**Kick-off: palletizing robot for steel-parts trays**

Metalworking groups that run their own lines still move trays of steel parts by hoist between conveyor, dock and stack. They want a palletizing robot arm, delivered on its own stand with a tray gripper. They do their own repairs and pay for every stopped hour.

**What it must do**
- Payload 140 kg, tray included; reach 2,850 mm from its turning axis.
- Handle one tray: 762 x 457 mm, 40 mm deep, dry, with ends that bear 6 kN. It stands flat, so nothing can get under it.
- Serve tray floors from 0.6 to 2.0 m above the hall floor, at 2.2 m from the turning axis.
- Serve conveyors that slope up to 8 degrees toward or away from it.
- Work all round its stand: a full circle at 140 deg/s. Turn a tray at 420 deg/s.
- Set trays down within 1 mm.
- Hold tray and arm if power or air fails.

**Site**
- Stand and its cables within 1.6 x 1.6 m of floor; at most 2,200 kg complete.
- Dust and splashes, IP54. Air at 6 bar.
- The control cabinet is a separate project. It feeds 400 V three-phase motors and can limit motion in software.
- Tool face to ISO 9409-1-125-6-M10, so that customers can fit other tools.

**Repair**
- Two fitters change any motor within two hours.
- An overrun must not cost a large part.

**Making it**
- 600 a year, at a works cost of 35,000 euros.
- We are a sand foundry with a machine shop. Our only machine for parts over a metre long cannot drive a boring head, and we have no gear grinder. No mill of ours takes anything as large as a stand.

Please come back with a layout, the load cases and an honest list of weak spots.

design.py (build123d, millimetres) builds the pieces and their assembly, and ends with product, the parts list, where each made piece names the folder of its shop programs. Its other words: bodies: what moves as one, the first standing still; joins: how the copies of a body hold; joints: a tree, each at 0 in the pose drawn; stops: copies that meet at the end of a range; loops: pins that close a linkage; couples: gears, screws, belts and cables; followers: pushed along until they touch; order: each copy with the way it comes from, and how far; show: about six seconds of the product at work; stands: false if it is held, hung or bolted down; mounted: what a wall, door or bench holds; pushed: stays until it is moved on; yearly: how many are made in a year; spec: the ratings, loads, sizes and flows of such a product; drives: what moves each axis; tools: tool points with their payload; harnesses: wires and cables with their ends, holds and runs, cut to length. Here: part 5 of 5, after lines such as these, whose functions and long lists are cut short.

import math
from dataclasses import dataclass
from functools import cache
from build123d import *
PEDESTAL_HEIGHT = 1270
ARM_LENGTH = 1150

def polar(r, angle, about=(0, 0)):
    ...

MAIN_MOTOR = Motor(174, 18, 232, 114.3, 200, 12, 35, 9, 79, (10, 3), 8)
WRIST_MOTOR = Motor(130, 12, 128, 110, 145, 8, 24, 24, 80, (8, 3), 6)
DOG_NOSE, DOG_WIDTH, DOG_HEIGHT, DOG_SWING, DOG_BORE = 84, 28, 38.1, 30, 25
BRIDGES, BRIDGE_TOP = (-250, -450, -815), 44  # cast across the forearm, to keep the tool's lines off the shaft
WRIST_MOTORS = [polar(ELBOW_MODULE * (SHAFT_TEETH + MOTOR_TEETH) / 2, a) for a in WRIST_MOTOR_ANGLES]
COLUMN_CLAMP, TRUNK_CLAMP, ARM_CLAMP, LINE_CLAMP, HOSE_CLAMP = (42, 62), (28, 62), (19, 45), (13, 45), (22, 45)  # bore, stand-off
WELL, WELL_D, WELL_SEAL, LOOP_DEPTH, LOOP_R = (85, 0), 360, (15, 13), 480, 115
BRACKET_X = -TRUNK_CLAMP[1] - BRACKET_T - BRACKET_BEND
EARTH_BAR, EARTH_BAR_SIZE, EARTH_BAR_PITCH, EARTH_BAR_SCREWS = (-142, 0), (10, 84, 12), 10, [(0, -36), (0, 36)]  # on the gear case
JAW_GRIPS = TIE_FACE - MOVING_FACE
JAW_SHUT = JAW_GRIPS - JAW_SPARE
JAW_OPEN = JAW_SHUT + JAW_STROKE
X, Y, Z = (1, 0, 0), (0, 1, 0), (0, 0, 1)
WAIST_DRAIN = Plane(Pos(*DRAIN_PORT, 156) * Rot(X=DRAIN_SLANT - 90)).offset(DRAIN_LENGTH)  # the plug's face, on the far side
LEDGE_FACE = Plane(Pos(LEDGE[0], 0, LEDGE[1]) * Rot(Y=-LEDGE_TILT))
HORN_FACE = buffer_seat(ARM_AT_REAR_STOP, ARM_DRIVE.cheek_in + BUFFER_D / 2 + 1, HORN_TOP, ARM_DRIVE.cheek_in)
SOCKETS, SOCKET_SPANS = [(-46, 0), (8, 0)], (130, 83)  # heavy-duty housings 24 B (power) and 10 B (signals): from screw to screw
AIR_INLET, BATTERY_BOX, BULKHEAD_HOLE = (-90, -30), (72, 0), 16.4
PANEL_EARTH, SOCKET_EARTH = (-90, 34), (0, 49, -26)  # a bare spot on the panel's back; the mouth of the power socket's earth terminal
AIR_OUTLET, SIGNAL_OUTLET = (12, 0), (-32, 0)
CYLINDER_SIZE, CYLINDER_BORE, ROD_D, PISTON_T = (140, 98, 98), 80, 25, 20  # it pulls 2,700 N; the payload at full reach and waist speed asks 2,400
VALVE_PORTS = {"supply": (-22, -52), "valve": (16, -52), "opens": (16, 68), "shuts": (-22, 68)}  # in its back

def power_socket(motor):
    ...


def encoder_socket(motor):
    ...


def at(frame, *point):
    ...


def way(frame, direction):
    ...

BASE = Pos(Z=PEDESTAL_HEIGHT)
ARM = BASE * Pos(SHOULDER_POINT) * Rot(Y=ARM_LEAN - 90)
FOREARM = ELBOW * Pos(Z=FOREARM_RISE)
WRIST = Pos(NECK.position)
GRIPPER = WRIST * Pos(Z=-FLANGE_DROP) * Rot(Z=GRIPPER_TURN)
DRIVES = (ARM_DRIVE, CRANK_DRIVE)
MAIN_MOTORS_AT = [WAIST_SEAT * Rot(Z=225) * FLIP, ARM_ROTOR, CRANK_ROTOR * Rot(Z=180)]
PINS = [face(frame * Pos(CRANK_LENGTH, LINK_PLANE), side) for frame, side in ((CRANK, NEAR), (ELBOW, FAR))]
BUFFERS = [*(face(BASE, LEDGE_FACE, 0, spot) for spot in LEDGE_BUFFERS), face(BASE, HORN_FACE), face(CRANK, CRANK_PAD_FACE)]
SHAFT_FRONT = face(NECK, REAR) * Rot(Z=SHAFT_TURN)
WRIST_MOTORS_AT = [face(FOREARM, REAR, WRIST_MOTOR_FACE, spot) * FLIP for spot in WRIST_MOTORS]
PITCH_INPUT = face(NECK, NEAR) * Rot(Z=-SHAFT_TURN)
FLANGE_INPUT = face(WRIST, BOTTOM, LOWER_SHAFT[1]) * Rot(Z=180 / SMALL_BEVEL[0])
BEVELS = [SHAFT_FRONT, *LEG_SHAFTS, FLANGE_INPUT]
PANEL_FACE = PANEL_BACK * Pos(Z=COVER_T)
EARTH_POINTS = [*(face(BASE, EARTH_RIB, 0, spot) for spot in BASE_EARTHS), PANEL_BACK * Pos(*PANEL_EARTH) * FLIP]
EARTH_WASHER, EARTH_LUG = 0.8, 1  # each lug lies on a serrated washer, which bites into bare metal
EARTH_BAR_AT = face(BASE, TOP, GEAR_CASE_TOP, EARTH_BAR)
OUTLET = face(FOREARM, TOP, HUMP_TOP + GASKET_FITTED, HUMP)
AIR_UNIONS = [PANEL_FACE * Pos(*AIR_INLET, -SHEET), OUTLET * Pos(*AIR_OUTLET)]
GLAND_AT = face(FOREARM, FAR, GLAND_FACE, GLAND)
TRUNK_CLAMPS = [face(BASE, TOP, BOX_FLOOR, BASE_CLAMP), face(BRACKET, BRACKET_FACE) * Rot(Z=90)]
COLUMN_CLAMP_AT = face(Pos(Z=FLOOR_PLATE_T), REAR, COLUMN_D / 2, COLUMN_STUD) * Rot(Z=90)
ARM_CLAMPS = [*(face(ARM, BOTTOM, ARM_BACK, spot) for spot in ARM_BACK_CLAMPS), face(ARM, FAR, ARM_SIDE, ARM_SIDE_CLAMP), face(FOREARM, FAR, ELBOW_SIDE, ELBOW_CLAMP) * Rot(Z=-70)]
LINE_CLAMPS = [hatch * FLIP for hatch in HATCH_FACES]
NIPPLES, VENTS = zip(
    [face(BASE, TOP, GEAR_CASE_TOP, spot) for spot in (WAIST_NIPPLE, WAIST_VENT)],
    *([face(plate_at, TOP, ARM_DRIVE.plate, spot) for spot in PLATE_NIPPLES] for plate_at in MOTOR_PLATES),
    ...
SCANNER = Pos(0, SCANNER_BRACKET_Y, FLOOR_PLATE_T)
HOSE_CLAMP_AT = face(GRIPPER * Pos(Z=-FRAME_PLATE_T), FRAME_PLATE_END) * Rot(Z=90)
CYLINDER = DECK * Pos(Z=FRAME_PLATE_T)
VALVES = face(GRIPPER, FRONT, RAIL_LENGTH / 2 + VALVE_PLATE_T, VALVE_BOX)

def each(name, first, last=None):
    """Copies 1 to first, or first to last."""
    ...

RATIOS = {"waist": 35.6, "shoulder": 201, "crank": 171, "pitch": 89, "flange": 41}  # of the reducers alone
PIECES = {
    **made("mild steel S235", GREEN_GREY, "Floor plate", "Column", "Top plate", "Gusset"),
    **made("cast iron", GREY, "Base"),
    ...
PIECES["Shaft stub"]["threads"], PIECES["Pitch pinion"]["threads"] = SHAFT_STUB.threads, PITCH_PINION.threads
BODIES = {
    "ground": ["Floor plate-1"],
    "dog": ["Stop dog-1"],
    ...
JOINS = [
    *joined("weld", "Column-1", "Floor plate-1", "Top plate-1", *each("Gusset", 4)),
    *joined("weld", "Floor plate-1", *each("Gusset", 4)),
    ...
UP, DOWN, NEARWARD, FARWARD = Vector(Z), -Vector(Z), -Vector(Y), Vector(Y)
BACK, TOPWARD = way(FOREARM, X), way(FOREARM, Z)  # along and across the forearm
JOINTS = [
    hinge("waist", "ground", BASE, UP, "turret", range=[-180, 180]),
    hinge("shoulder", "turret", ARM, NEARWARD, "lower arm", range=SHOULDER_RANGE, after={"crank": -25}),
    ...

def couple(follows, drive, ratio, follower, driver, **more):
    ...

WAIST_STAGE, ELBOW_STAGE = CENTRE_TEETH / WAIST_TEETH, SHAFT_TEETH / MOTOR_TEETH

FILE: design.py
COUPLES = [
    couple("centre gear", "waist", -RATIOS["waist"], "Waist reducer input-1", "Waist reducer carrier-1", unit=True),
    couple("waist rotor", "centre gear", WAIST_STAGE, "Waist pinion-1", "Centre gear-1"),
    couple("shoulder rotor", "shoulder", -RATIOS["shoulder"], "Arm reducer input-1", "Arm reducer case-1", unit=True),
    couple("crank rotor", "crank", -RATIOS["crank"], "Crank reducer input-1", "Crank reducer case-1", unit=True),
    couple("pitch input", "pitch", -RATIOS["pitch"] - 1, "Pitch reducer input-1", "Pitch reducer carrier-1", unit=True),
    couple("pitch shaft", "pitch input", -RATIOS["pitch"] / (RATIOS["pitch"] + 1), "Pitch pinion-1", "Pitch wheel-1"),  # a mitre pair; the wheel is reckoned from the tilting body
    couple("pitch rotor", "pitch shaft", -ELBOW_STAGE, "Wrist pinion-1", "Pitch gear-1"),
    couple("flange input", "flange", RATIOS["flange"], "Flange reducer input-1", "Flange reducer carrier-1", unit=True),
    couple("lower leg shaft", "flange input", -1, "Bevel shaft-3", "Bevel shaft-4"),
    couple("idler", "lower leg shaft", -1, "Idler gear-1", "Leg gear-2"),
    couple("upper leg shaft", "idler", -1, "Leg gear-1", "Idler gear-1"),
    couple("roll shaft", "upper leg shaft", -1, "Bevel shaft-1", "Bevel shaft-2"),  # the roll shaft also turns one to one with the pitch axis
    couple("flange rotor", "roll shaft", -ELBOW_STAGE, "Wrist pinion-2", "Roll gear-1"),
]


def servo(joint, size, copy, rated, peak, speed, **more):
    return {"joint": joint, "by": [f"{size} motor-{copy}", f"{size} rotor-{copy}"], "rated": rated, "peak": peak, "speed": speed, "brake": True, **more}


# Motor torque x ratio x 0.86 (0.8 through the wrist's gears), or the reducer's rating where that is less.
# Rated is the motor's continuous torque at 2,000 rpm; at standstill it gives a third more, 5,500 N m at the shoulder and 4,700 at the crank.
# Within the controller's limits, weight and payload ask at most 5,300 and 4,100: both hold that without end, and move it for the short part of a cycle spent at full reach.
SERVOS = [
    servo("waist", "Main", 1, 2810, 7750, 140),
    servo("shoulder", "Main", 2, 4150, 12900, 115),
    servo("crank", "Main", 3, 3530, 11000, 135),
    servo("pitch", "Wrist", 1, 780, 1950, 135),
    servo("flange", "Wrist", 2, 390, 1230, 420, **{"with": "pitch"}),
    {"joint": "jaw", "by": ["Jaw cylinder-1", "Jaw piston-1"], "rated": 2580, "peak": 2850, "speed": 200},
]


def put(names, direction, travel=100):
    return {"put": [names] if isinstance(names, str) else names, "from": direction, "travel": travel}


def put_round(names, *path):
    return {"put": names, "path": path}


def group(name, first, *steps):
    return {"group": name, "steps": [{"put": [first] if isinstance(first, str) else first}, *steps]}


def race(name, copy, parts=("inner", "outer")):
    return [f"{name} bearing {part}-{copy}" for part in parts]


def unit(name):
    return [f"{name} reducer {part}-1" for part in ("case", "carrier", "input")]


def motor(size, copy):
    return [f"{size} {part}-{copy}" for part in ("motor", "rotor", "encoder")]


def shaft_end(copy, direction):
    return [put(f"Shaft washer-{copy}", direction, 30), put(f"Shaft screw-{copy}", direction, 40)]


def bevel_bearings(copy):
    """The shim, two bearings, their spacer and the key go onto a bevel shaft."""
    frame = BEVELS[copy - 1]
    out = way(frame, Z)
    return [put(f"Bevel shim-{copy}", out), put(race("Bevel", 2 * copy - 1), out), put(f"Small spacer-{copy}", out), put(race("Bevel", 2 * copy), out), put_round([f"Small key-{copy}"], way(frame, X) * 6, out * 40)]


def shoulder_steps(name, k, out):
    drive = DRIVES[k]
    return [
        group(f"{name} reducer", unit(name), put(f"{name} O-ring-1", -out)),
        put(f"@{name} reducer", out, 200),
        put(each(f"{name} screw", drive.case_count), out, 160),
        put([f"Motor O-ring-{k + 6}", *each("Port O-ring", 2 * k + 1, 2 * k + 2)], out),
        put(f"{name} motor plate-1", out),
        put(each("Motor plate screw", 14 * k + 1, 14 * k + 14) + each(f"{name} carrier screw", 16), out),
        put([f"Grease nipple-{k + 2}", f"Grease plug-{k + 2}"], out),
        group(f"{name} motor", motor("Main", k + 2), put(f"Motor O-ring-{k + 2}", -out)),
        put(f"@{name} motor", out, 120),
        put(each("Main motor screw", 4 * k + 5, 4 * k + 8), out, 320),
    ]


def elbow_bearing_steps(k, out):
    return [put(f"Elbow spacer-{k}", out), put(f"Elbow seal-{k}", out), put(race("Elbow", k, TAPER), out)]


def elbow_cap_steps(k, out):
    return [
        put(f"Elbow washer-{k}", out),
        put(each("Elbow shaft screw", 3 * k - 2, 3 * k), out),
        put(f"Elbow shim-{k}", out),
        put(f"Elbow cap-{k}", out),
        put(each("Cap screw", 6 * k - 5, 6 * k), out),
    ]


def eye_steps(k, first, second, out):
    """An eye of the rear link gets its bearings, and is set, on the bench. The first lies toward the pin's head, out."""
    return [
        put(race("Link", first, TAPER), out),
        *(put(names, -out) for names in (f"Cone sleeve-{k}", f"Link shim-{k}", race("Link", second, TAPER), f"Seal disc-{second}", f"Link spacer-{second}")),
        *(put(name, out) for name in (f"Seal disc-{first}", f"Link spacer-{first}")),
    ]


def steady_steps(k, out, travel):
    return [put(race("Bar", k + 1), out, travel), put(f"Cushion ring-{k}", out, travel)]


def flange_steps(name, first, last, *path):
    return [put_round(each(f"{name} {part}", first, last), *path) for part in ("washer", "screw")]


def jaw_steps(k, inward):
    return [put(f"Jaw-{k}", inward), put(each("Jaw cheek", 2 * k - 1, 2 * k), DOWN)]


def pin_steps(k, out):
    return [put(f"Link pin-{k}", out, 130), put(each("Cap screw", 4 * k + 9, 4 * k + 12), out, 40), put(f"Link pin screw-{k}", -out, 60)]


def leg_cartridge(k):
    """The sleeve sits between its two bearings."""
    shim, first, *rest = bevel_bearings(k + 1)
    return group(f"leg cartridge {k}", f"Bevel shaft-{k + 1}", shim, first, put(f"Bearing sleeve-{k}", FARWARD), *rest, put(f"Leg gear-{k}", FARWARD), *shaft_end(k + 4, FARWARD))


TAPER = ("cone", "cup")
REARWARD = Vector(X)
KEYWARD, SCREWWARD = way(SHAFT_FRONT, X), way(SHAFT_FRONT, Y)
ALONG, ACROSS = way(GRIPPER, X), way(GRIPPER, Y)
ORDER = [
    {"put": ["Floor plate-1"]},
    put("Column-1", UP),
    *[put(f"Gusset-{k + 1}", (*polar(1, 45 + 90 * k), 1)) for k in range(4)],
    put("Top plate-1", UP),
    group("scanner", "Scanner bracket-1", put(["Scanner-1", "Scanner window-1", "Scanner mount-1", "Scanner display-1", *each("Scanner cap", 2)], NEARWARD, 200), put(each("Scanner screw", 4), FARWARD)),
    put("@scanner", NEARWARD, 450),
    put(each("Scanner foot screw", 2), UP),
    put(each("Anchor", 8), UP, PEDESTAL_HEIGHT),
    put("Column clamp-1", REARWARD),
    put([*each("Locating pin", 3), *each("Foot shim", 4)], UP),
    group("waist reducer", unit("Waist"), put("Waist O-ring-1", UP), put(["Waist seal-2", "Drain O-ring-1"], DOWN), put("Centre gear-1", UP), put(each("Centre gear screw", 6), UP)),
    group("base", "Base-1", put([*each("Dog pin", 2), "Stop dog-1", *each("Eyebolt", 4)], UP), put("Dog screw-1", UP), put("Drain plug-1", WAIST_DRAIN.z_dir, 40)),
    group(
        "waist",
        "Turret-1",
        put("Waist seal-1", UP),
        put("@waist reducer", DOWN, 150),
        put([*each("Waist case screw", 24), "Stop sleeve-1"], DOWN),
        put("Stop screw-1", DOWN),
        put("@base", DOWN),
        put([*each("Waist carrier screw", 16), "Guard tube-1"], DOWN, 400),
        put(each("Guard screw", 4), DOWN, 200),
        put("Base cover-1", DOWN),
        put([*each("Base cover screw", 8), "Well seal-1"], DOWN),
    ),
    put("@waist", UP),
    *[put_round([f"{name}-{k + first}" for k in (0, 1, 4, 5)], UP * 160, side * 250) for name in ("Base washer", "Base bolt") for first, side in ((1, FARWARD), (3, NEARWARD))],
    put(each("Buffer", 3), LEDGE_FACE.z_dir),
    put("Buffer-4", HORN_FACE.z_dir),
    put(["Grease nipple-1", "Grease plug-1", "Earth bar-1", "Clamp bracket-1"], UP),
    put([*each("Bracket screw", 2), *each("Earth bar screw", 2)], UP),
    put("Trunk clamp-2", REARWARD),
    group("waist motor", motor("Main", 1), put("Motor O-ring-1", DOWN), put("Waist pinion-1", DOWN), put("Pinion washer-1", DOWN), put("Pinion screw-1", DOWN)),
    put("@waist motor", UP, 200),
    put(each("Main motor screw", 4), UP, 320),
    group("crank", "Crank-1", put("Buffer-5", way(BUFFERS[-1], Z))),
    put("@crank", UP, 500),
    *shoulder_steps("Crank", 1, NEARWARD),
    put("Lower arm-1", way(ARM, X), 600),
    *shoulder_steps("Arm", 0, FARWARD),
    put("Stop block-1", FARWARD),
    put(each("Stop block screw", 4), FARWARD, 120),
    put("Elbow housing-1", way(ARM, X), 300),
    put("Elbow shaft-1", NEARWARD, 330),
    *elbow_bearing_steps(1, NEARWARD),
    *elbow_bearing_steps(2, FARWARD),
    *elbow_cap_steps(1, NEARWARD),
    *elbow_cap_steps(2, FARWARD),
    put("Link bush-1", NEARWARD, 130),
    put("Link bush-2", FARWARD, 130),
    group("rear link", "Rear link-1", *eye_steps(1, 1, 2, NEARWARD), *eye_steps(2, 4, 3, FARWARD)),
    put("@rear link", -way(ARM, Z), 200),
    *pin_steps(1, NEARWARD),
    *pin_steps(2, FARWARD),
    group(
        "front roll shaft",
        "Bevel shaft-1",
        *bevel_bearings(1),
        put("Coupling-1", BACK),
        group("front bar", "Roll shaft-1", put("Small key-6", KEYWARD)),
        put("@front bar", BACK),
        put(each("Set screw", 2), SCREWWARD),
    ),
    group("rear bar", "Roll shaft-2", *steady_steps(2, -BACK, 100), *steady_steps(3, BACK, 500), put("Small key-8", KEYWARD)),
    group("shaft tube", "Shaft tube-1", put("Steady collar-1", -BACK, 300), put("Shaft socket-1", -BACK), put("Shaft stub-1", BACK)),
    group(
        "drive shafts",
        "Pitch pinion-1",
        put("Pinion shim-1", BACK, 160),
        put(race("Neck", 1), BACK, 160),
        put("Large spacer-1", BACK, 160),
        put(race("Neck", 2), BACK),
        put("Locknut-1", BACK),
        put("@front roll shaft", -BACK, 1000),
        *steady_steps(1, BACK, 500),
        put(["Large key-1", "Small key-7"], KEYWARD),
        put("Coupling-2", BACK),
        put("@rear bar", BACK),
        put(each("Set screw", 3, 4), SCREWWARD),
        put("@shaft tube", BACK, 1750),
        put("Set screw-5", SCREWWARD),
    ),
    leg_cartridge(1),
    leg_cartridge(2),
    group("idler", "Idler gear-1", put(race("Idler", 1), FARWARD)),
    group("pitch wheel", "Pitch wheel-1", put("Bevel shim-5", NEARWARD), put("Small key-5", way(PITCH_INPUT, X))),
    group("pitch reducer", unit("Pitch"), put(["Wrist O-ring-1", "Carrier O-ring-1"], FARWARD), put("Wrist O-ring-2", NEARWARD), put("@pitch wheel", FARWARD), *shaft_end(4, NEARWARD)),
    group("flange bevel", "Bevel shaft-4", put("Bevel shim-4", DOWN), put("Small key-4", way(FLANGE_INPUT, X))),
    group("flange reducer", unit("Flange"), put("Wrist O-ring-3", UP), put("Carrier O-ring-2", DOWN), put("@flange bevel", UP), *shaft_end(7, DOWN)),
    *[group(f"hatch {k}", f"Hatch cover-{k}", put([f"Line clamp-{k}", f"Hatch gasket-{k}"], NEARWARD)) for k in (1, 2)],
    group("outlet", "Outlet plate-1", put(["Air union-2", "Tool socket-1"], TOPWARD), put([*each("Bulkhead nut", 2, 3), "Outlet gasket-1"], -TOPWARD)),
    group(
        "forearm",
        "Wrist housing-1",
        put("Grease plug-5", -BACK),
        put(race("Leg", 1), FARWARD),
        put("Leg seal-1", FARWARD),
        put("@drive shafts", BACK, 200),
        put("Steady housing-1", BACK, 1750),
        put(race("Steady", 1), BACK, 1450),
        group("forearm tube", "Forearm-1", put(each("Dowel", 2), BACK), put(each("Dowel", 3, 4), -BACK)),
        put("@forearm tube", BACK, 1750),
        *flange_steps("Neck", 1, 6, BACK * -45, TOPWARD * 150),
        *flange_steps("Neck", 7, 12, BACK * -45, TOPWARD * -150),
        put("Wrist body-1", -BACK, 250),
        put("@pitch reducer", NEARWARD),
        put(each("Pitch carrier screw", 12), NEARWARD),
        put("Pitch cover-1", NEARWARD),
        put(each("Pitch cover washer", 12), NEARWARD),
        put([*each("Pitch cover screw", 12), "Grease nipple-5"], NEARWARD),
        put(["@leg cartridge 1"], FARWARD, 120),
        put(["@leg cartridge 2"], FARWARD, 120),
        put([*each("Sleeve screw", 8), "Idler pin-1"], FARWARD),
        put("@idler", FARWARD),
        put("Idler washer-1", FARWARD),
        put("Shaft screw-8", FARWARD),
        put("Leg gasket-1", FARWARD),
        put("Leg cover-1", FARWARD),
        put([*each("Cover screw", 5, 10), "Grease nipple-6", "Grease plug-6"], FARWARD),
        put("@flange reducer", DOWN),
        put(each("Flange case screw", 12), DOWN),
        put("Tool flange-1", DOWN),
        put([*each("Flange carrier screw", 12), "Tool dowel-1", "Grease plug-7"], DOWN),
        put("Grease nipple-7", REARWARD),
        put("Seal sleeve-1", BACK, 200),
        put(["Stub seal-1", "Bar seal-1"], BACK, 200),
        put(race("Stub", 1), BACK, 150),
        put("Large spacer-2", BACK, 120),
        put("Large key-2", KEYWARD),
        put("Pitch gear-1", BACK),
        put("Locknut-2", BACK),
        put(race("Bar", 1), BACK),
        put("Small key-9", KEYWARD),
        put("Roll gear-1", BACK),
        *shaft_end(3, BACK),
    ),
    put("@forearm", -BACK, 260),
    *[step for k, aside in ((8, 90), (7, 50), (9, -50)) for step in flange_steps("Root", k, k, BACK * -56, FARWARD * aside, TOPWARD * 250)],
    *flange_steps("Root", 1, 6, BACK * -50, FARWARD * 250),
    *flange_steps("Root", 10, 14, BACK * -50, NEARWARD * 250),
    *[
        step
        for k in (1, 2)
        for step in (
            group(f"wrist motor {k}", motor("Wrist", k), put([f"Motor O-ring-{k + 3}", f"Wrist pinion-{k}"], -BACK), *shaft_end(k, -BACK)),
            put(f"@wrist motor {k}", BACK, 120),
            put(each("Wrist motor screw", 4 * k - 3, 4 * k), BACK, 200),
        )
    ],
    put("Grease nipple-4", way(NIPPLES[3], Z), 40),
    put("Grease plug-4", TOPWARD),
    put(each("Arm clamp", 2), -way(ARM, Z), 40),
    put([*each("Arm clamp", 3, 4), "Gland-1"], FARWARD),
    put_round(["Trunk clamp-1"], UP * 35, REARWARD * 270),
    put(each("Earth lock washer", 3), REARWARD, 150),
    put(each("Earth screw", 3), REARWARD, 150),
    group(
        "panel",
        "Connector panel-1",
        put(["Power socket-1", "Signal socket-1", "Battery box-1", "Air union-1"], REARWARD),
        put(each("Socket screw", 10), REARWARD),
        put(["Bulkhead nut-1", "Panel gasket-1", "Earth lock washer-4"], -REARWARD),
        put("Earth screw-4", -REARWARD),
    ),
    put("@panel", REARWARD),
    put(each("Panel screw", 6), REARWARD),
    put("@outlet", TOPWARD),
    put(each("Cover screw", 4), TOPWARD),
    put("@hatch 1", FARWARD),
    put("@hatch 2", FARWARD),
    put(each("Hatch screw", 4), FARWARD),
    put(["Power plug-1", "Signal plug-1"], REARWARD),
    group(
        "gripper",
        "Frame rail-1",
        put(["Frame plate-1", "Frame tie-1"], ACROSS),
        put("Frame rail-2", ACROSS),
        put("Cylinder deck-1", UP),
        put("Fixed post-1", ALONG),
        *jaw_steps(1, -ALONG),
        put("Valve plate-1", -ALONG),
        put("Jaw pad-1", -ALONG),
        put("Hose clamp-1", -ALONG, 300),
        put("Valve box-1", -ALONG),
        put(each("Bracket screw", 3, 6), ALONG, 25),
        *[put([f"Guide rail-{k}", f"Guide block-{k}"], DOWN) for k in (1, 2)],
        put(each("Guide screw", 8), UP),
        put(["Jaw cylinder-1", "Jaw piston-1"], UP),
        put(each("Cylinder screw", 4), DOWN),
        put(["Rod joint flange-1", "Rod joint stud-1"], -ALONG),
        group("carriage", "Moving post-1", put("Carriage plate-1", ALONG), put(each("Jaw gusset", 2), DOWN), *jaw_steps(2, ALONG), put("Jaw pad-2", ALONG)),
        put("@carriage", DOWN),
        put(each("Block screw", 8), DOWN),
        put(each("Rod screw", 4), -ALONG),
    ),
    put("@gripper", DOWN),
    put(each("Tool screw", 6), DOWN),
]


def pose(waist, shoulder, crank, flange, jaw, seconds):
    """The pitch axis keeps the flange facing down."""
    return {"move": {"waist": waist, "shoulder": shoulder, "crank": crank, "pitch": -crank, "flange": flange, "jaw": jaw}, "seconds": seconds}


# It comes straight down round a loaded tray on the conveyor, and steps sideways to bring the fixed pad onto it as the other jaw closes.
# It lifts the tray, swings round with the fixed jaw outward, sets it down on a dock, steps back as the jaw opens, and rises.
SHOW = [
    pose(20.8, 72.3, 9, 63.8, JAW_OPEN, 1.2),
    pose(20.8, 78, 12, 63.8, JAW_OPEN, 0.3),
    pose(20, 78, 12, 63, JAW_GRIPS, 0.4),
    pose(20, 72.3, 9, 63, JAW_GRIPS, 0.3),
    pose(20, 45, -22, 153, JAW_GRIPS, 0.8),
    pose(-160, 50, -18, 153, JAW_GRIPS, 1.8),
    pose(-160, 82.4, 5.7, 153, JAW_GRIPS, 0.8),
    pose(-160, 88, 8, 153, JAW_GRIPS, 0.3),
    pose(-160, 89.2, 7, 153, JAW_OPEN, 0.4),
    pose(-160, 83.6, 4.7, 153, JAW_OPEN, 0.3),
    pose(0, 0, 0, 0, 0, 1.8),
]

# ================================================================ wiring inside the arm
# The controller stands in a cabinet of its own, and feeds the robot through the two plugs on the base:
#   400 V three-phase, one amplifier for each motor: 21 A at standstill for each main motor, whose back-EMF is 355 V at 3,850 rpm; 10 A for each wrist motor (power plug, M23 plugs)
#   24 V, 1.1 A for each main brake and 0.7 A for each wrist brake, from the amplifiers' brake outputs (the same cables)
#   5 V, 0.3 A and a serial pair for each encoder (signal plug, M12 plugs), the 5 V and 0 V on each cable's thick cores; the battery box keeps their count at 6 V
#   24 V, 0.7 A for the gripper's valve and pressure switch (signal plug, tool socket); 24 V, 0.4 A for the scanner
# The cabinet holds the breaker, the amplifiers' current limits and the fuses of the 24 V and 5 V rails.
# Earth comes in on the power connector's frame contact, which makes first and breaks last, and bonds its hood and housing.
# 10 mm2 takes it to the base, and on to the earth bar on the turret, from which each motor has its own wire. The panel is bonded to the base. Each screw holds one lug.
# The cabinet's stop button and the scanner's two outputs open the amplifiers' contactors, and the spring brakes close.
def plug(on, by, frame, spot, out, **more):
    return {"on": on, "by": by, "at": at(frame, *spot), "out": way(frame, out), **more}


def earth_lug(copy, **more):
    point = EARTH_POINTS[copy - 1]
    return plug(f"Earth screw-{copy}", "ring M8", point, (0, 0, EARTH_WASHER), Y, row=way(point, Z), **more)


def clamp(kind, copy, frame, size):
    return {"by": f"{kind} clamp-{copy}", "at": at(frame, 0, 0, size[1]), "along": way(frame, X)}


def lead(frame, *points):
    return [at(frame, *point) for point in points]


def sleeved(*via):
    return {"via": list(via), "cover": "sleeve"}


def air_hose(start, end, d=8, material="PU"):
    return {"kind": f"black {material} air hose", "d": d, "from": start, "to": end}


MOTORS = [*(("Main", k + 1, MAIN_MOTOR, frame) for k, frame in enumerate(MAIN_MOTORS_AT)), *(("Wrist", k + 1, WRIST_MOTOR, frame) for k, frame in enumerate(WRIST_MOTORS_AT))]
# Inside the arm the motors' lines are loose fine-stranded wires, and the hose is of nylon, which bears their warmth. The waist twists them by 170 degrees a metre each way at most.
# The main motors' phases take the power socket's contacts of 40 A; the other phases and the brakes take those of 16 A. The M23 plugs are of the 30 A kind, crimped up to 6 mm2.
HEAVY_CONTACTS, LIGHT_CONTACTS = (f"power.{k + 1}" for k in range(12)), (f"light.{k + 1}" for k in range(20))
MOTOR_PINS = (1, 2, 6, 3, 4, 5)  # U, V, W, earth, brake: an M23 power plug, 5 + PE, has its leading earth contact in the third place
BACK_UP = {"6V": ("plus", "AWG24 red"), "0VB": ("minus", "AWG24 black")}  # each of the battery's leads ends in a splice, which feeds all five encoders
BACK_UP_WIRES = [[net, f"battery.{k}", f"{splice}.1", wire, 0.05] for k, (net, (splice, wire)) in enumerate(BACK_UP.items(), 1)]
MOTOR_PLUGS, MOTOR_WIRES, ENCODER_CABLES = {}, [], []
for axis, (size, copy, kind, frame) in enumerate(MOTORS, 1):
    section, amps, brake_amps = (6, 21, 1.1) if size == "Main" else (2.5, 10, 0.7)
    cores = [("U", section, "brown", amps), ("V", section, "black", amps), ("W", section, "grey", amps), ("PE", section, "green-yellow", 0), ("BRAKE+", 0.5, "red", brake_amps), ("BRAKE-", 0.5, "blue", brake_amps)]
    lines = [("5V", "red", 0.3), ("0V", "blue", 0.3), ("DATA+", "green", 0.02), ("DATA-", "yellow", 0.02), ("6V", "pink", 0.01), ("0VB", "grey", 0.01)]
    MOTOR_PLUGS[f"motor{axis}"] = plug(f"{size} motor-{copy}", "M23 6", frame, power_socket(kind), NEARWARD, exit=way(frame, Z), amps=30, mm2=6, keyed="by length and sleeve")
    MOTOR_PLUGS[f"encoder{axis}"] = plug(f"{size} encoder-{copy}", "M12 8", frame, encoder_socket(kind), NEARWARD, keyed="by length and sleeve")
    for k, (net, mm2, colour, load) in zip(MOTOR_PINS, cores):
        start = ["PE", f"bar.{axis + 1}"] if net == "PE" else [f"J{axis} {net}", next(HEAVY_CONTACTS if mm2 == 6 else LIGHT_CONTACTS)]
        MOTOR_WIRES.append([*start, f"motor{axis}.{k}", f"{mm2} mm2 PTFE flex 600 V {colour}", load])
    pins = [[net if net in BACK_UP else f"J{axis} {net}", str(6 * axis + k - 6), str(k), colour, load] for k, (net, colour, load) in enumerate(lines, 1)]
    BACK_UP_WIRES += [[net, f"{BACK_UP[net][0]}.1", f"signals.{pin}", BACK_UP[net][1], load] for net, pin, *_, load in pins if net in BACK_UP]
    ENCODER_CABLES.append({"kind": "2x0.5 + 4x0.14 twisted screened torsion robot cable", "d": 6.1, "from": "signals", "to": f"encoder{axis}", "cores": pins})


def tool_cable(start, end, first_pin=1):
    lines = [("TOOL 24V", "brown", 0.7), ("TOOL 0V", "blue", 0.7), ("JAW OPEN", "black", 0.1), ("JAW SHUT", "white", 0.1), ("PRESSURE", "grey", 0.02)]
    return {"kind": "5x0.25 torsion robot cable", "d": 5, "from": start, "to": end, "cores": [[net, str(first_pin + k), str(k + 1), colour, load] for k, (net, colour, load) in enumerate(lines)]}


WAIST_LOOP = [(x, 0, z) for angle in range(0, -181, -45) for x, z in [polar(LOOP_R, angle, (LOOP_R, -LOOP_DEPTH))]]
OVER_BRIDGES = [(x, 10, BRIDGE_TOP + 8) for x in BRIDGES]
BODY_HARNESS = {
    "name": "Body",
    "after": "Earth screw-1",
    "ends": {
        "power": plug("Connector panel-1", "heavy-duty 12", PANEL_FACE, (SOCKETS[0][0], -24, -18), DOWN, drawn="Power socket-1", amps=40, after="@panel", fitted_in_place=True),
        "light": plug("Connector panel-1", "heavy-duty 20", PANEL_FACE, (SOCKETS[0][0], 24, -18), DOWN, drawn="Power socket-1", amps=16, after="@panel", fitted_in_place=True),
        "signals": plug("Connector panel-1", "heavy-duty 42", PANEL_FACE, (*SOCKETS[1], -18), DOWN, drawn="Signal socket-1", amps=10, after="@panel", fitted_in_place=True),
        "battery": plug("Battery box-1", "lead", PANEL_FACE, (*BATTERY_BOX, -6), DOWN),
        **{splice: {"by": "splice", "at": at(PANEL_FACE, 45, v, -62), "along": FARWARD} for splice, v in (("plus", 30), ("minus", -30))},
        "earth": earth_lug(1),
        "bar": plug("Earth bar-1", "ferrule", EARTH_BAR_AT, (0, 0, EARTH_BAR_SIZE[2]), UP, row=FARWARD, pitch=EARTH_BAR_PITCH),
        "inlet": plug("Air union-1", "fitting", AIR_UNIONS[0], (0, 0, -14), DOWN),
        "outlet": plug("Air union-2", "fitting", AIR_UNIONS[1], (0, 0, -14), DOWN),
        "tool": plug("Tool socket-1", "solder", OUTLET, (*SIGNAL_OUTLET, -14), DOWN, pitch=2),
        **MOTOR_PLUGS,
    },
    "holds": {
        **{name: clamp("Trunk", k + 1, TRUNK_CLAMPS[k], TRUNK_CLAMP) for k, name in enumerate(("base", "turret"))},
        **{f"arm{k}": clamp("Arm", k, frame, ARM_CLAMP) for k, frame in enumerate(ARM_CLAMPS, 1)},
        **{f"hatch{k}": {**clamp("Line", k, frame, LINE_CLAMP), "after": f"@hatch {k}"} for k, frame in enumerate(LINE_CLAMPS, 1)},
        "gland": {"by": "Gland-1", "at": at(GLAND_AT, 0, 0, 10), "along": FARWARD},
        "splices": {"at": at(PANEL_FACE, 70, 0, -62), "along": REARWARD},
        "bracket": {"tie": "Clamp bracket-1", "at": at(BASE, BRACKET_X, 0, 545), "along": UP},
    },

    "runs": [
        *[[end, length, "base"] for end, length in (("power", 175), ("light", 180), ("signals", 160), ("inlet", 228))],
        ["battery", 60, "splices", 85, "signals"],
        *[["splices", 43, splice] for splice in ("plus", "minus")],
        ["earth", 240, *lead(BASE, (300, 44, 120), (365, 40, 90), (385, 12, 88)), "base"],
        sleeved("base", 2100, *lead(BASE, (255, 0, 70), (2 * LOOP_R - 15, 0, -20), *WAIST_LOOP, (0, 0, 0), (0, 0, 380)), "turret"),
        sleeved("turret", 220, *lead(BASE, (-10, -5, 625), (-45, -8, 645), (-85, -5, 615)), "bracket"),
        ["bracket", 175, "bar"],
        sleeved("bracket", 520, *lead(BASE, (-80, -40, 480), (0, -55, 460), (170, -20, 470)), "motor1"),
        ["bracket", 590, *lead(BASE, (-80, -40, 480), (0, -55, 470), (190, -30, 520), (250, -15, 620)), "encoder1"],
        *[
            run
            for axis, k, reach in ((2, 1, 480), (3, -1, 455))
            for through_cheek in [lead(BASE, (-90, 25 * k, 485), (-120, 100 * k, 470), (-135, 170 * k, 478), (-135, 245 * k, 478))]
            for run in (sleeved("bracket", reach + 100, *through_cheek, f"motor{axis}"), ["bracket", reach + 220, *through_cheek, at(BASE, -200, k * reach, 510), f"encoder{axis}"])
        ],
        sleeved("turret", 660, *lead(BASE, (-20, 20, 670), (-110, 30, 700), (-220, 30, 710), (-150, 30, 800)), "arm1"),
        sleeved("arm1", 240, "arm2", 400, at(ARM, 690, 185, -70), "arm3", 520, at(ARM, ARM_LENGTH, 215, -20), "arm4"),
        *[
            run
            for axis, (y, _), power, signal in zip((4, 5), WRIST_MOTORS, (460, 325), (480, 380))
            for run in (sleeved("arm4", power, *lead(FOREARM, (150, 170, 140), (150, y + 60, 190)), f"motor{axis}"), ["arm4", signal, *lead(FOREARM, (230, 160, 170), (330, y + 45, 205)), f"encoder{axis}"])
        ],
        ["arm4", 375, *lead(FOREARM, (110, 175, 95), (20, 185, 85), (-70, 170, 50)), "gland", 592, *lead(FOREARM, (-100, 32, 42), (-145, 8, 48), *OVER_BRIDGES[:2]), "hatch1", 394, at(FOREARM, *OVER_BRIDGES[2]), "hatch2"],
        *[["hatch2", length, at(FOREARM, -1280, y, 52), end] for length, y, end in ((388, 0, "outlet"), (426, 14, "tool"))],
    ],
    "wires": [*MOTOR_WIRES, ["PE", "earth.1", "bar.1", "10 mm2 PTFE flex green-yellow"], *BACK_UP_WIRES],
    "cables": [*ENCODER_CABLES, tool_cable("signals", "tool", 31), air_hose("inlet", "outlet", material="PA12")],
}

# These two are long enough to be fitted while the panel lies before its opening.
EARTH_LEADS = [
    {
        "name": f"{name} earth",
        "after": "Earth screw-1",
        "ends": {"base": earth_lug(copy), name.lower(): end},
        "runs": [["base", length, *lead(BASE, *past), name.lower()]],
        "wires": [["PE", f"{name.lower()}.1", "base.1", f"{mm2} mm2 flex green-yellow"]],
    }
    for name, copy, mm2, length, past, end in (
        ("Socket", 3, 10, 400, [(300, 96, 140), (400, 60, 160), (425, -35, 161)], plug("Power socket-1", "ferrule", PANEL_FACE * Pos(*SOCKETS[0]), SOCKET_EARTH, DOWN, after="Power socket-1")),
        ("Panel", 2, 6, 400, [(295, 66, 135), (380, -50, 145), (450, -105, 125)], earth_lug(4, after="Earth screw-4")),
    )
]

TOOL_HARNESS = {
    "name": "Gripper",
    "ends": {
        "air": plug("Air union-2", "fitting", AIR_UNIONS[1], (0, 0, 20), UP),
        "signals": plug("Tool socket-1", "M12 8", OUTLET, (*SIGNAL_OUTLET, 20), UP, exit=BACK),
        "supply": plug("Valve box-1", "fitting", VALVES, (*VALVE_PORTS["supply"], 0), DOWN),
        "valve": plug("Valve box-1", "M12 8", VALVES, (*VALVE_PORTS["valve"], 0), DOWN),
    },
    "holds": {"fork": {"at": at(AIR_UNIONS[1], 0, 0, 90), "along": TOPWARD}, "frame": clamp("Hose", 1, HOSE_CLAMP_AT, HOSE_CLAMP)},
    "runs": [
        ["air", 70, "fork"],
        ["signals", 68, "fork"],
        {"via": ["fork", 1400, *lead(WRIST, (-30, 0, 455), (-198, 0, 420), (-293, 20, 322), (-320, 40, 196), (-265, 60, 60), (-160, 75, -85)), "frame"], "cover": "conduit 16"},
        *[["frame", length, at(GRIPPER, -195, -100, -75), end] for length, end in ((365, "supply"), (350, "valve"))],
    ],
    "cables": [tool_cable("signals", "valve"), air_hose("air", "supply")],
}

JAW_HOSES = [
    {
        "name": f"Jaw {name}",
        "ends": {
            "valve": plug("Valve box-1", "fitting", VALVES, (*VALVE_PORTS[name], 0), DOWN),
            "cylinder": plug("Jaw cylinder-1", "fitting", CYLINDER, (port, -CYLINDER_SIZE[1] / 2, CYLINDER_SIZE[2] / 2), NEARWARD),
        },
        "runs": [["valve", length, "cylinder"]],
        "cables": [air_hose("valve", "cylinder", 6)],
    }
    for name, port, length in (("opens", 52, 275), ("shuts", -52, 160))
]

CABINET_HARNESS = {
    "name": "Cabinet",
    "ends": {
        "power": plug("Power socket-1", "heavy-duty 32", PANEL_FACE, (*SOCKETS[0], 112), UP, drawn="Power plug-1", amps=40),
        "signals": plug("Signal socket-1", "heavy-duty 42", PANEL_FACE, (*SOCKETS[1], 112), UP, drawn="Signal plug-1", amps=10),
        "air": plug("Air union-1", "fitting", AIR_UNIONS[0], (0, 0, 20), UP),
        "cabinet": {"by": "open", "at": (690, -120, 48), "out": -REARWARD},
    },
    "holds": {"column": clamp("Column", 1, COLUMN_CLAMP_AT, COLUMN_CLAMP)},
    "runs": [*[[end, length, (750, y, 1230), (690, y / 2, 1055), (470, 0, 820), "column"] for end, length, y in (("power", 1020, -46), ("signals", 1015, 8), ("air", 1090, -90))], ["column", 780, (390, -40, 300), (500, -100, 90), "cabinet"]],
    "cables": [
        {"kind": "motor, brake and earth cable", "d": 26, "from": "power", "to": "cabinet", "amps": 21},
        {"kind": "10x0.75 + 16x0.25 screened encoder cable", "d": 15, "from": "signals", "to": "cabinet", "amps": 0.7},
        air_hose("air", "cabinet"),
    ],
}

SCANNER_HARNESS = {
    "name": "Scanner",
    "ends": {"scanner": plug("Scanner-1", "M12 8", SCANNER, (73, -25, 165), X, exit=DOWN), "cabinet": {"by": "open", "at": (690, -460, 30), "out": -REARWARD}},
    "runs": [["scanner", 725, (170, -400, 60), (400, -460, 30), "cabinet"]],
    "cables": [{"kind": "screened sensor cable", "d": 6, "from": "scanner", "to": "cabinet", "amps": 0.4}],
}

HARNESSES = [BODY_HARNESS, *EARTH_LEADS, TOOL_HARNESS, *JAW_HOSES, CABINET_HARNESS, SCANNER_HARNESS]

product = {
    "name": "Five-axis palletizing robot, 140 kg",
    "yearly": 600,
    "pieces": PIECES,
    "bodies": BODIES,
    "joins": JOINS,
    "joints": JOINTS,
    "loops": [{"between": ["rear link", "forearm"], "at": PINS[1].position, "axis": NEARWARD}],
    "couples": COUPLES,
    "followers": [{"joint": "dog", "between": ["Stop dog-1", "Stop sleeve-1"], "pushed": True}],
    "stops": [
        {"joint": "dog", "at": DOG_SWING, "between": ["Stop dog-1", "Dog pin-2"]},
        {"joint": "dog", "at": -DOG_SWING, "between": ["Stop dog-1", "Dog pin-1"]},
        *[{"joint": "jaw", "at": end, "between": ["Jaw piston-1", "Jaw cylinder-1"]} for end in (JAW_SHUT, JAW_OPEN)],
    ],
    "drives": SERVOS,
    "tools": [{"on": "Tool flange-1", "at": GRIPPER.position, "payload_kg": 140}],
    "harnesses": HARNESSES,
    "order": ORDER,
    "show": SHOW,
    "stands": False,
    "mounted": ["Floor plate-1", *each("Anchor", 8)],
    "spec": {
        "grams": 1968000,
        "volts": 400,
        "watts": 3000,
        "ip": 54,
        "mates": [["Tool flange-1", "PCD 125"]],
        "flows": [{"of": "air", "bar": 6, "in": at(union, 0, 0, 18), "out": at(union, 0, 0, -12), "bore": 5} for union in AIR_UNIONS],
    },
}
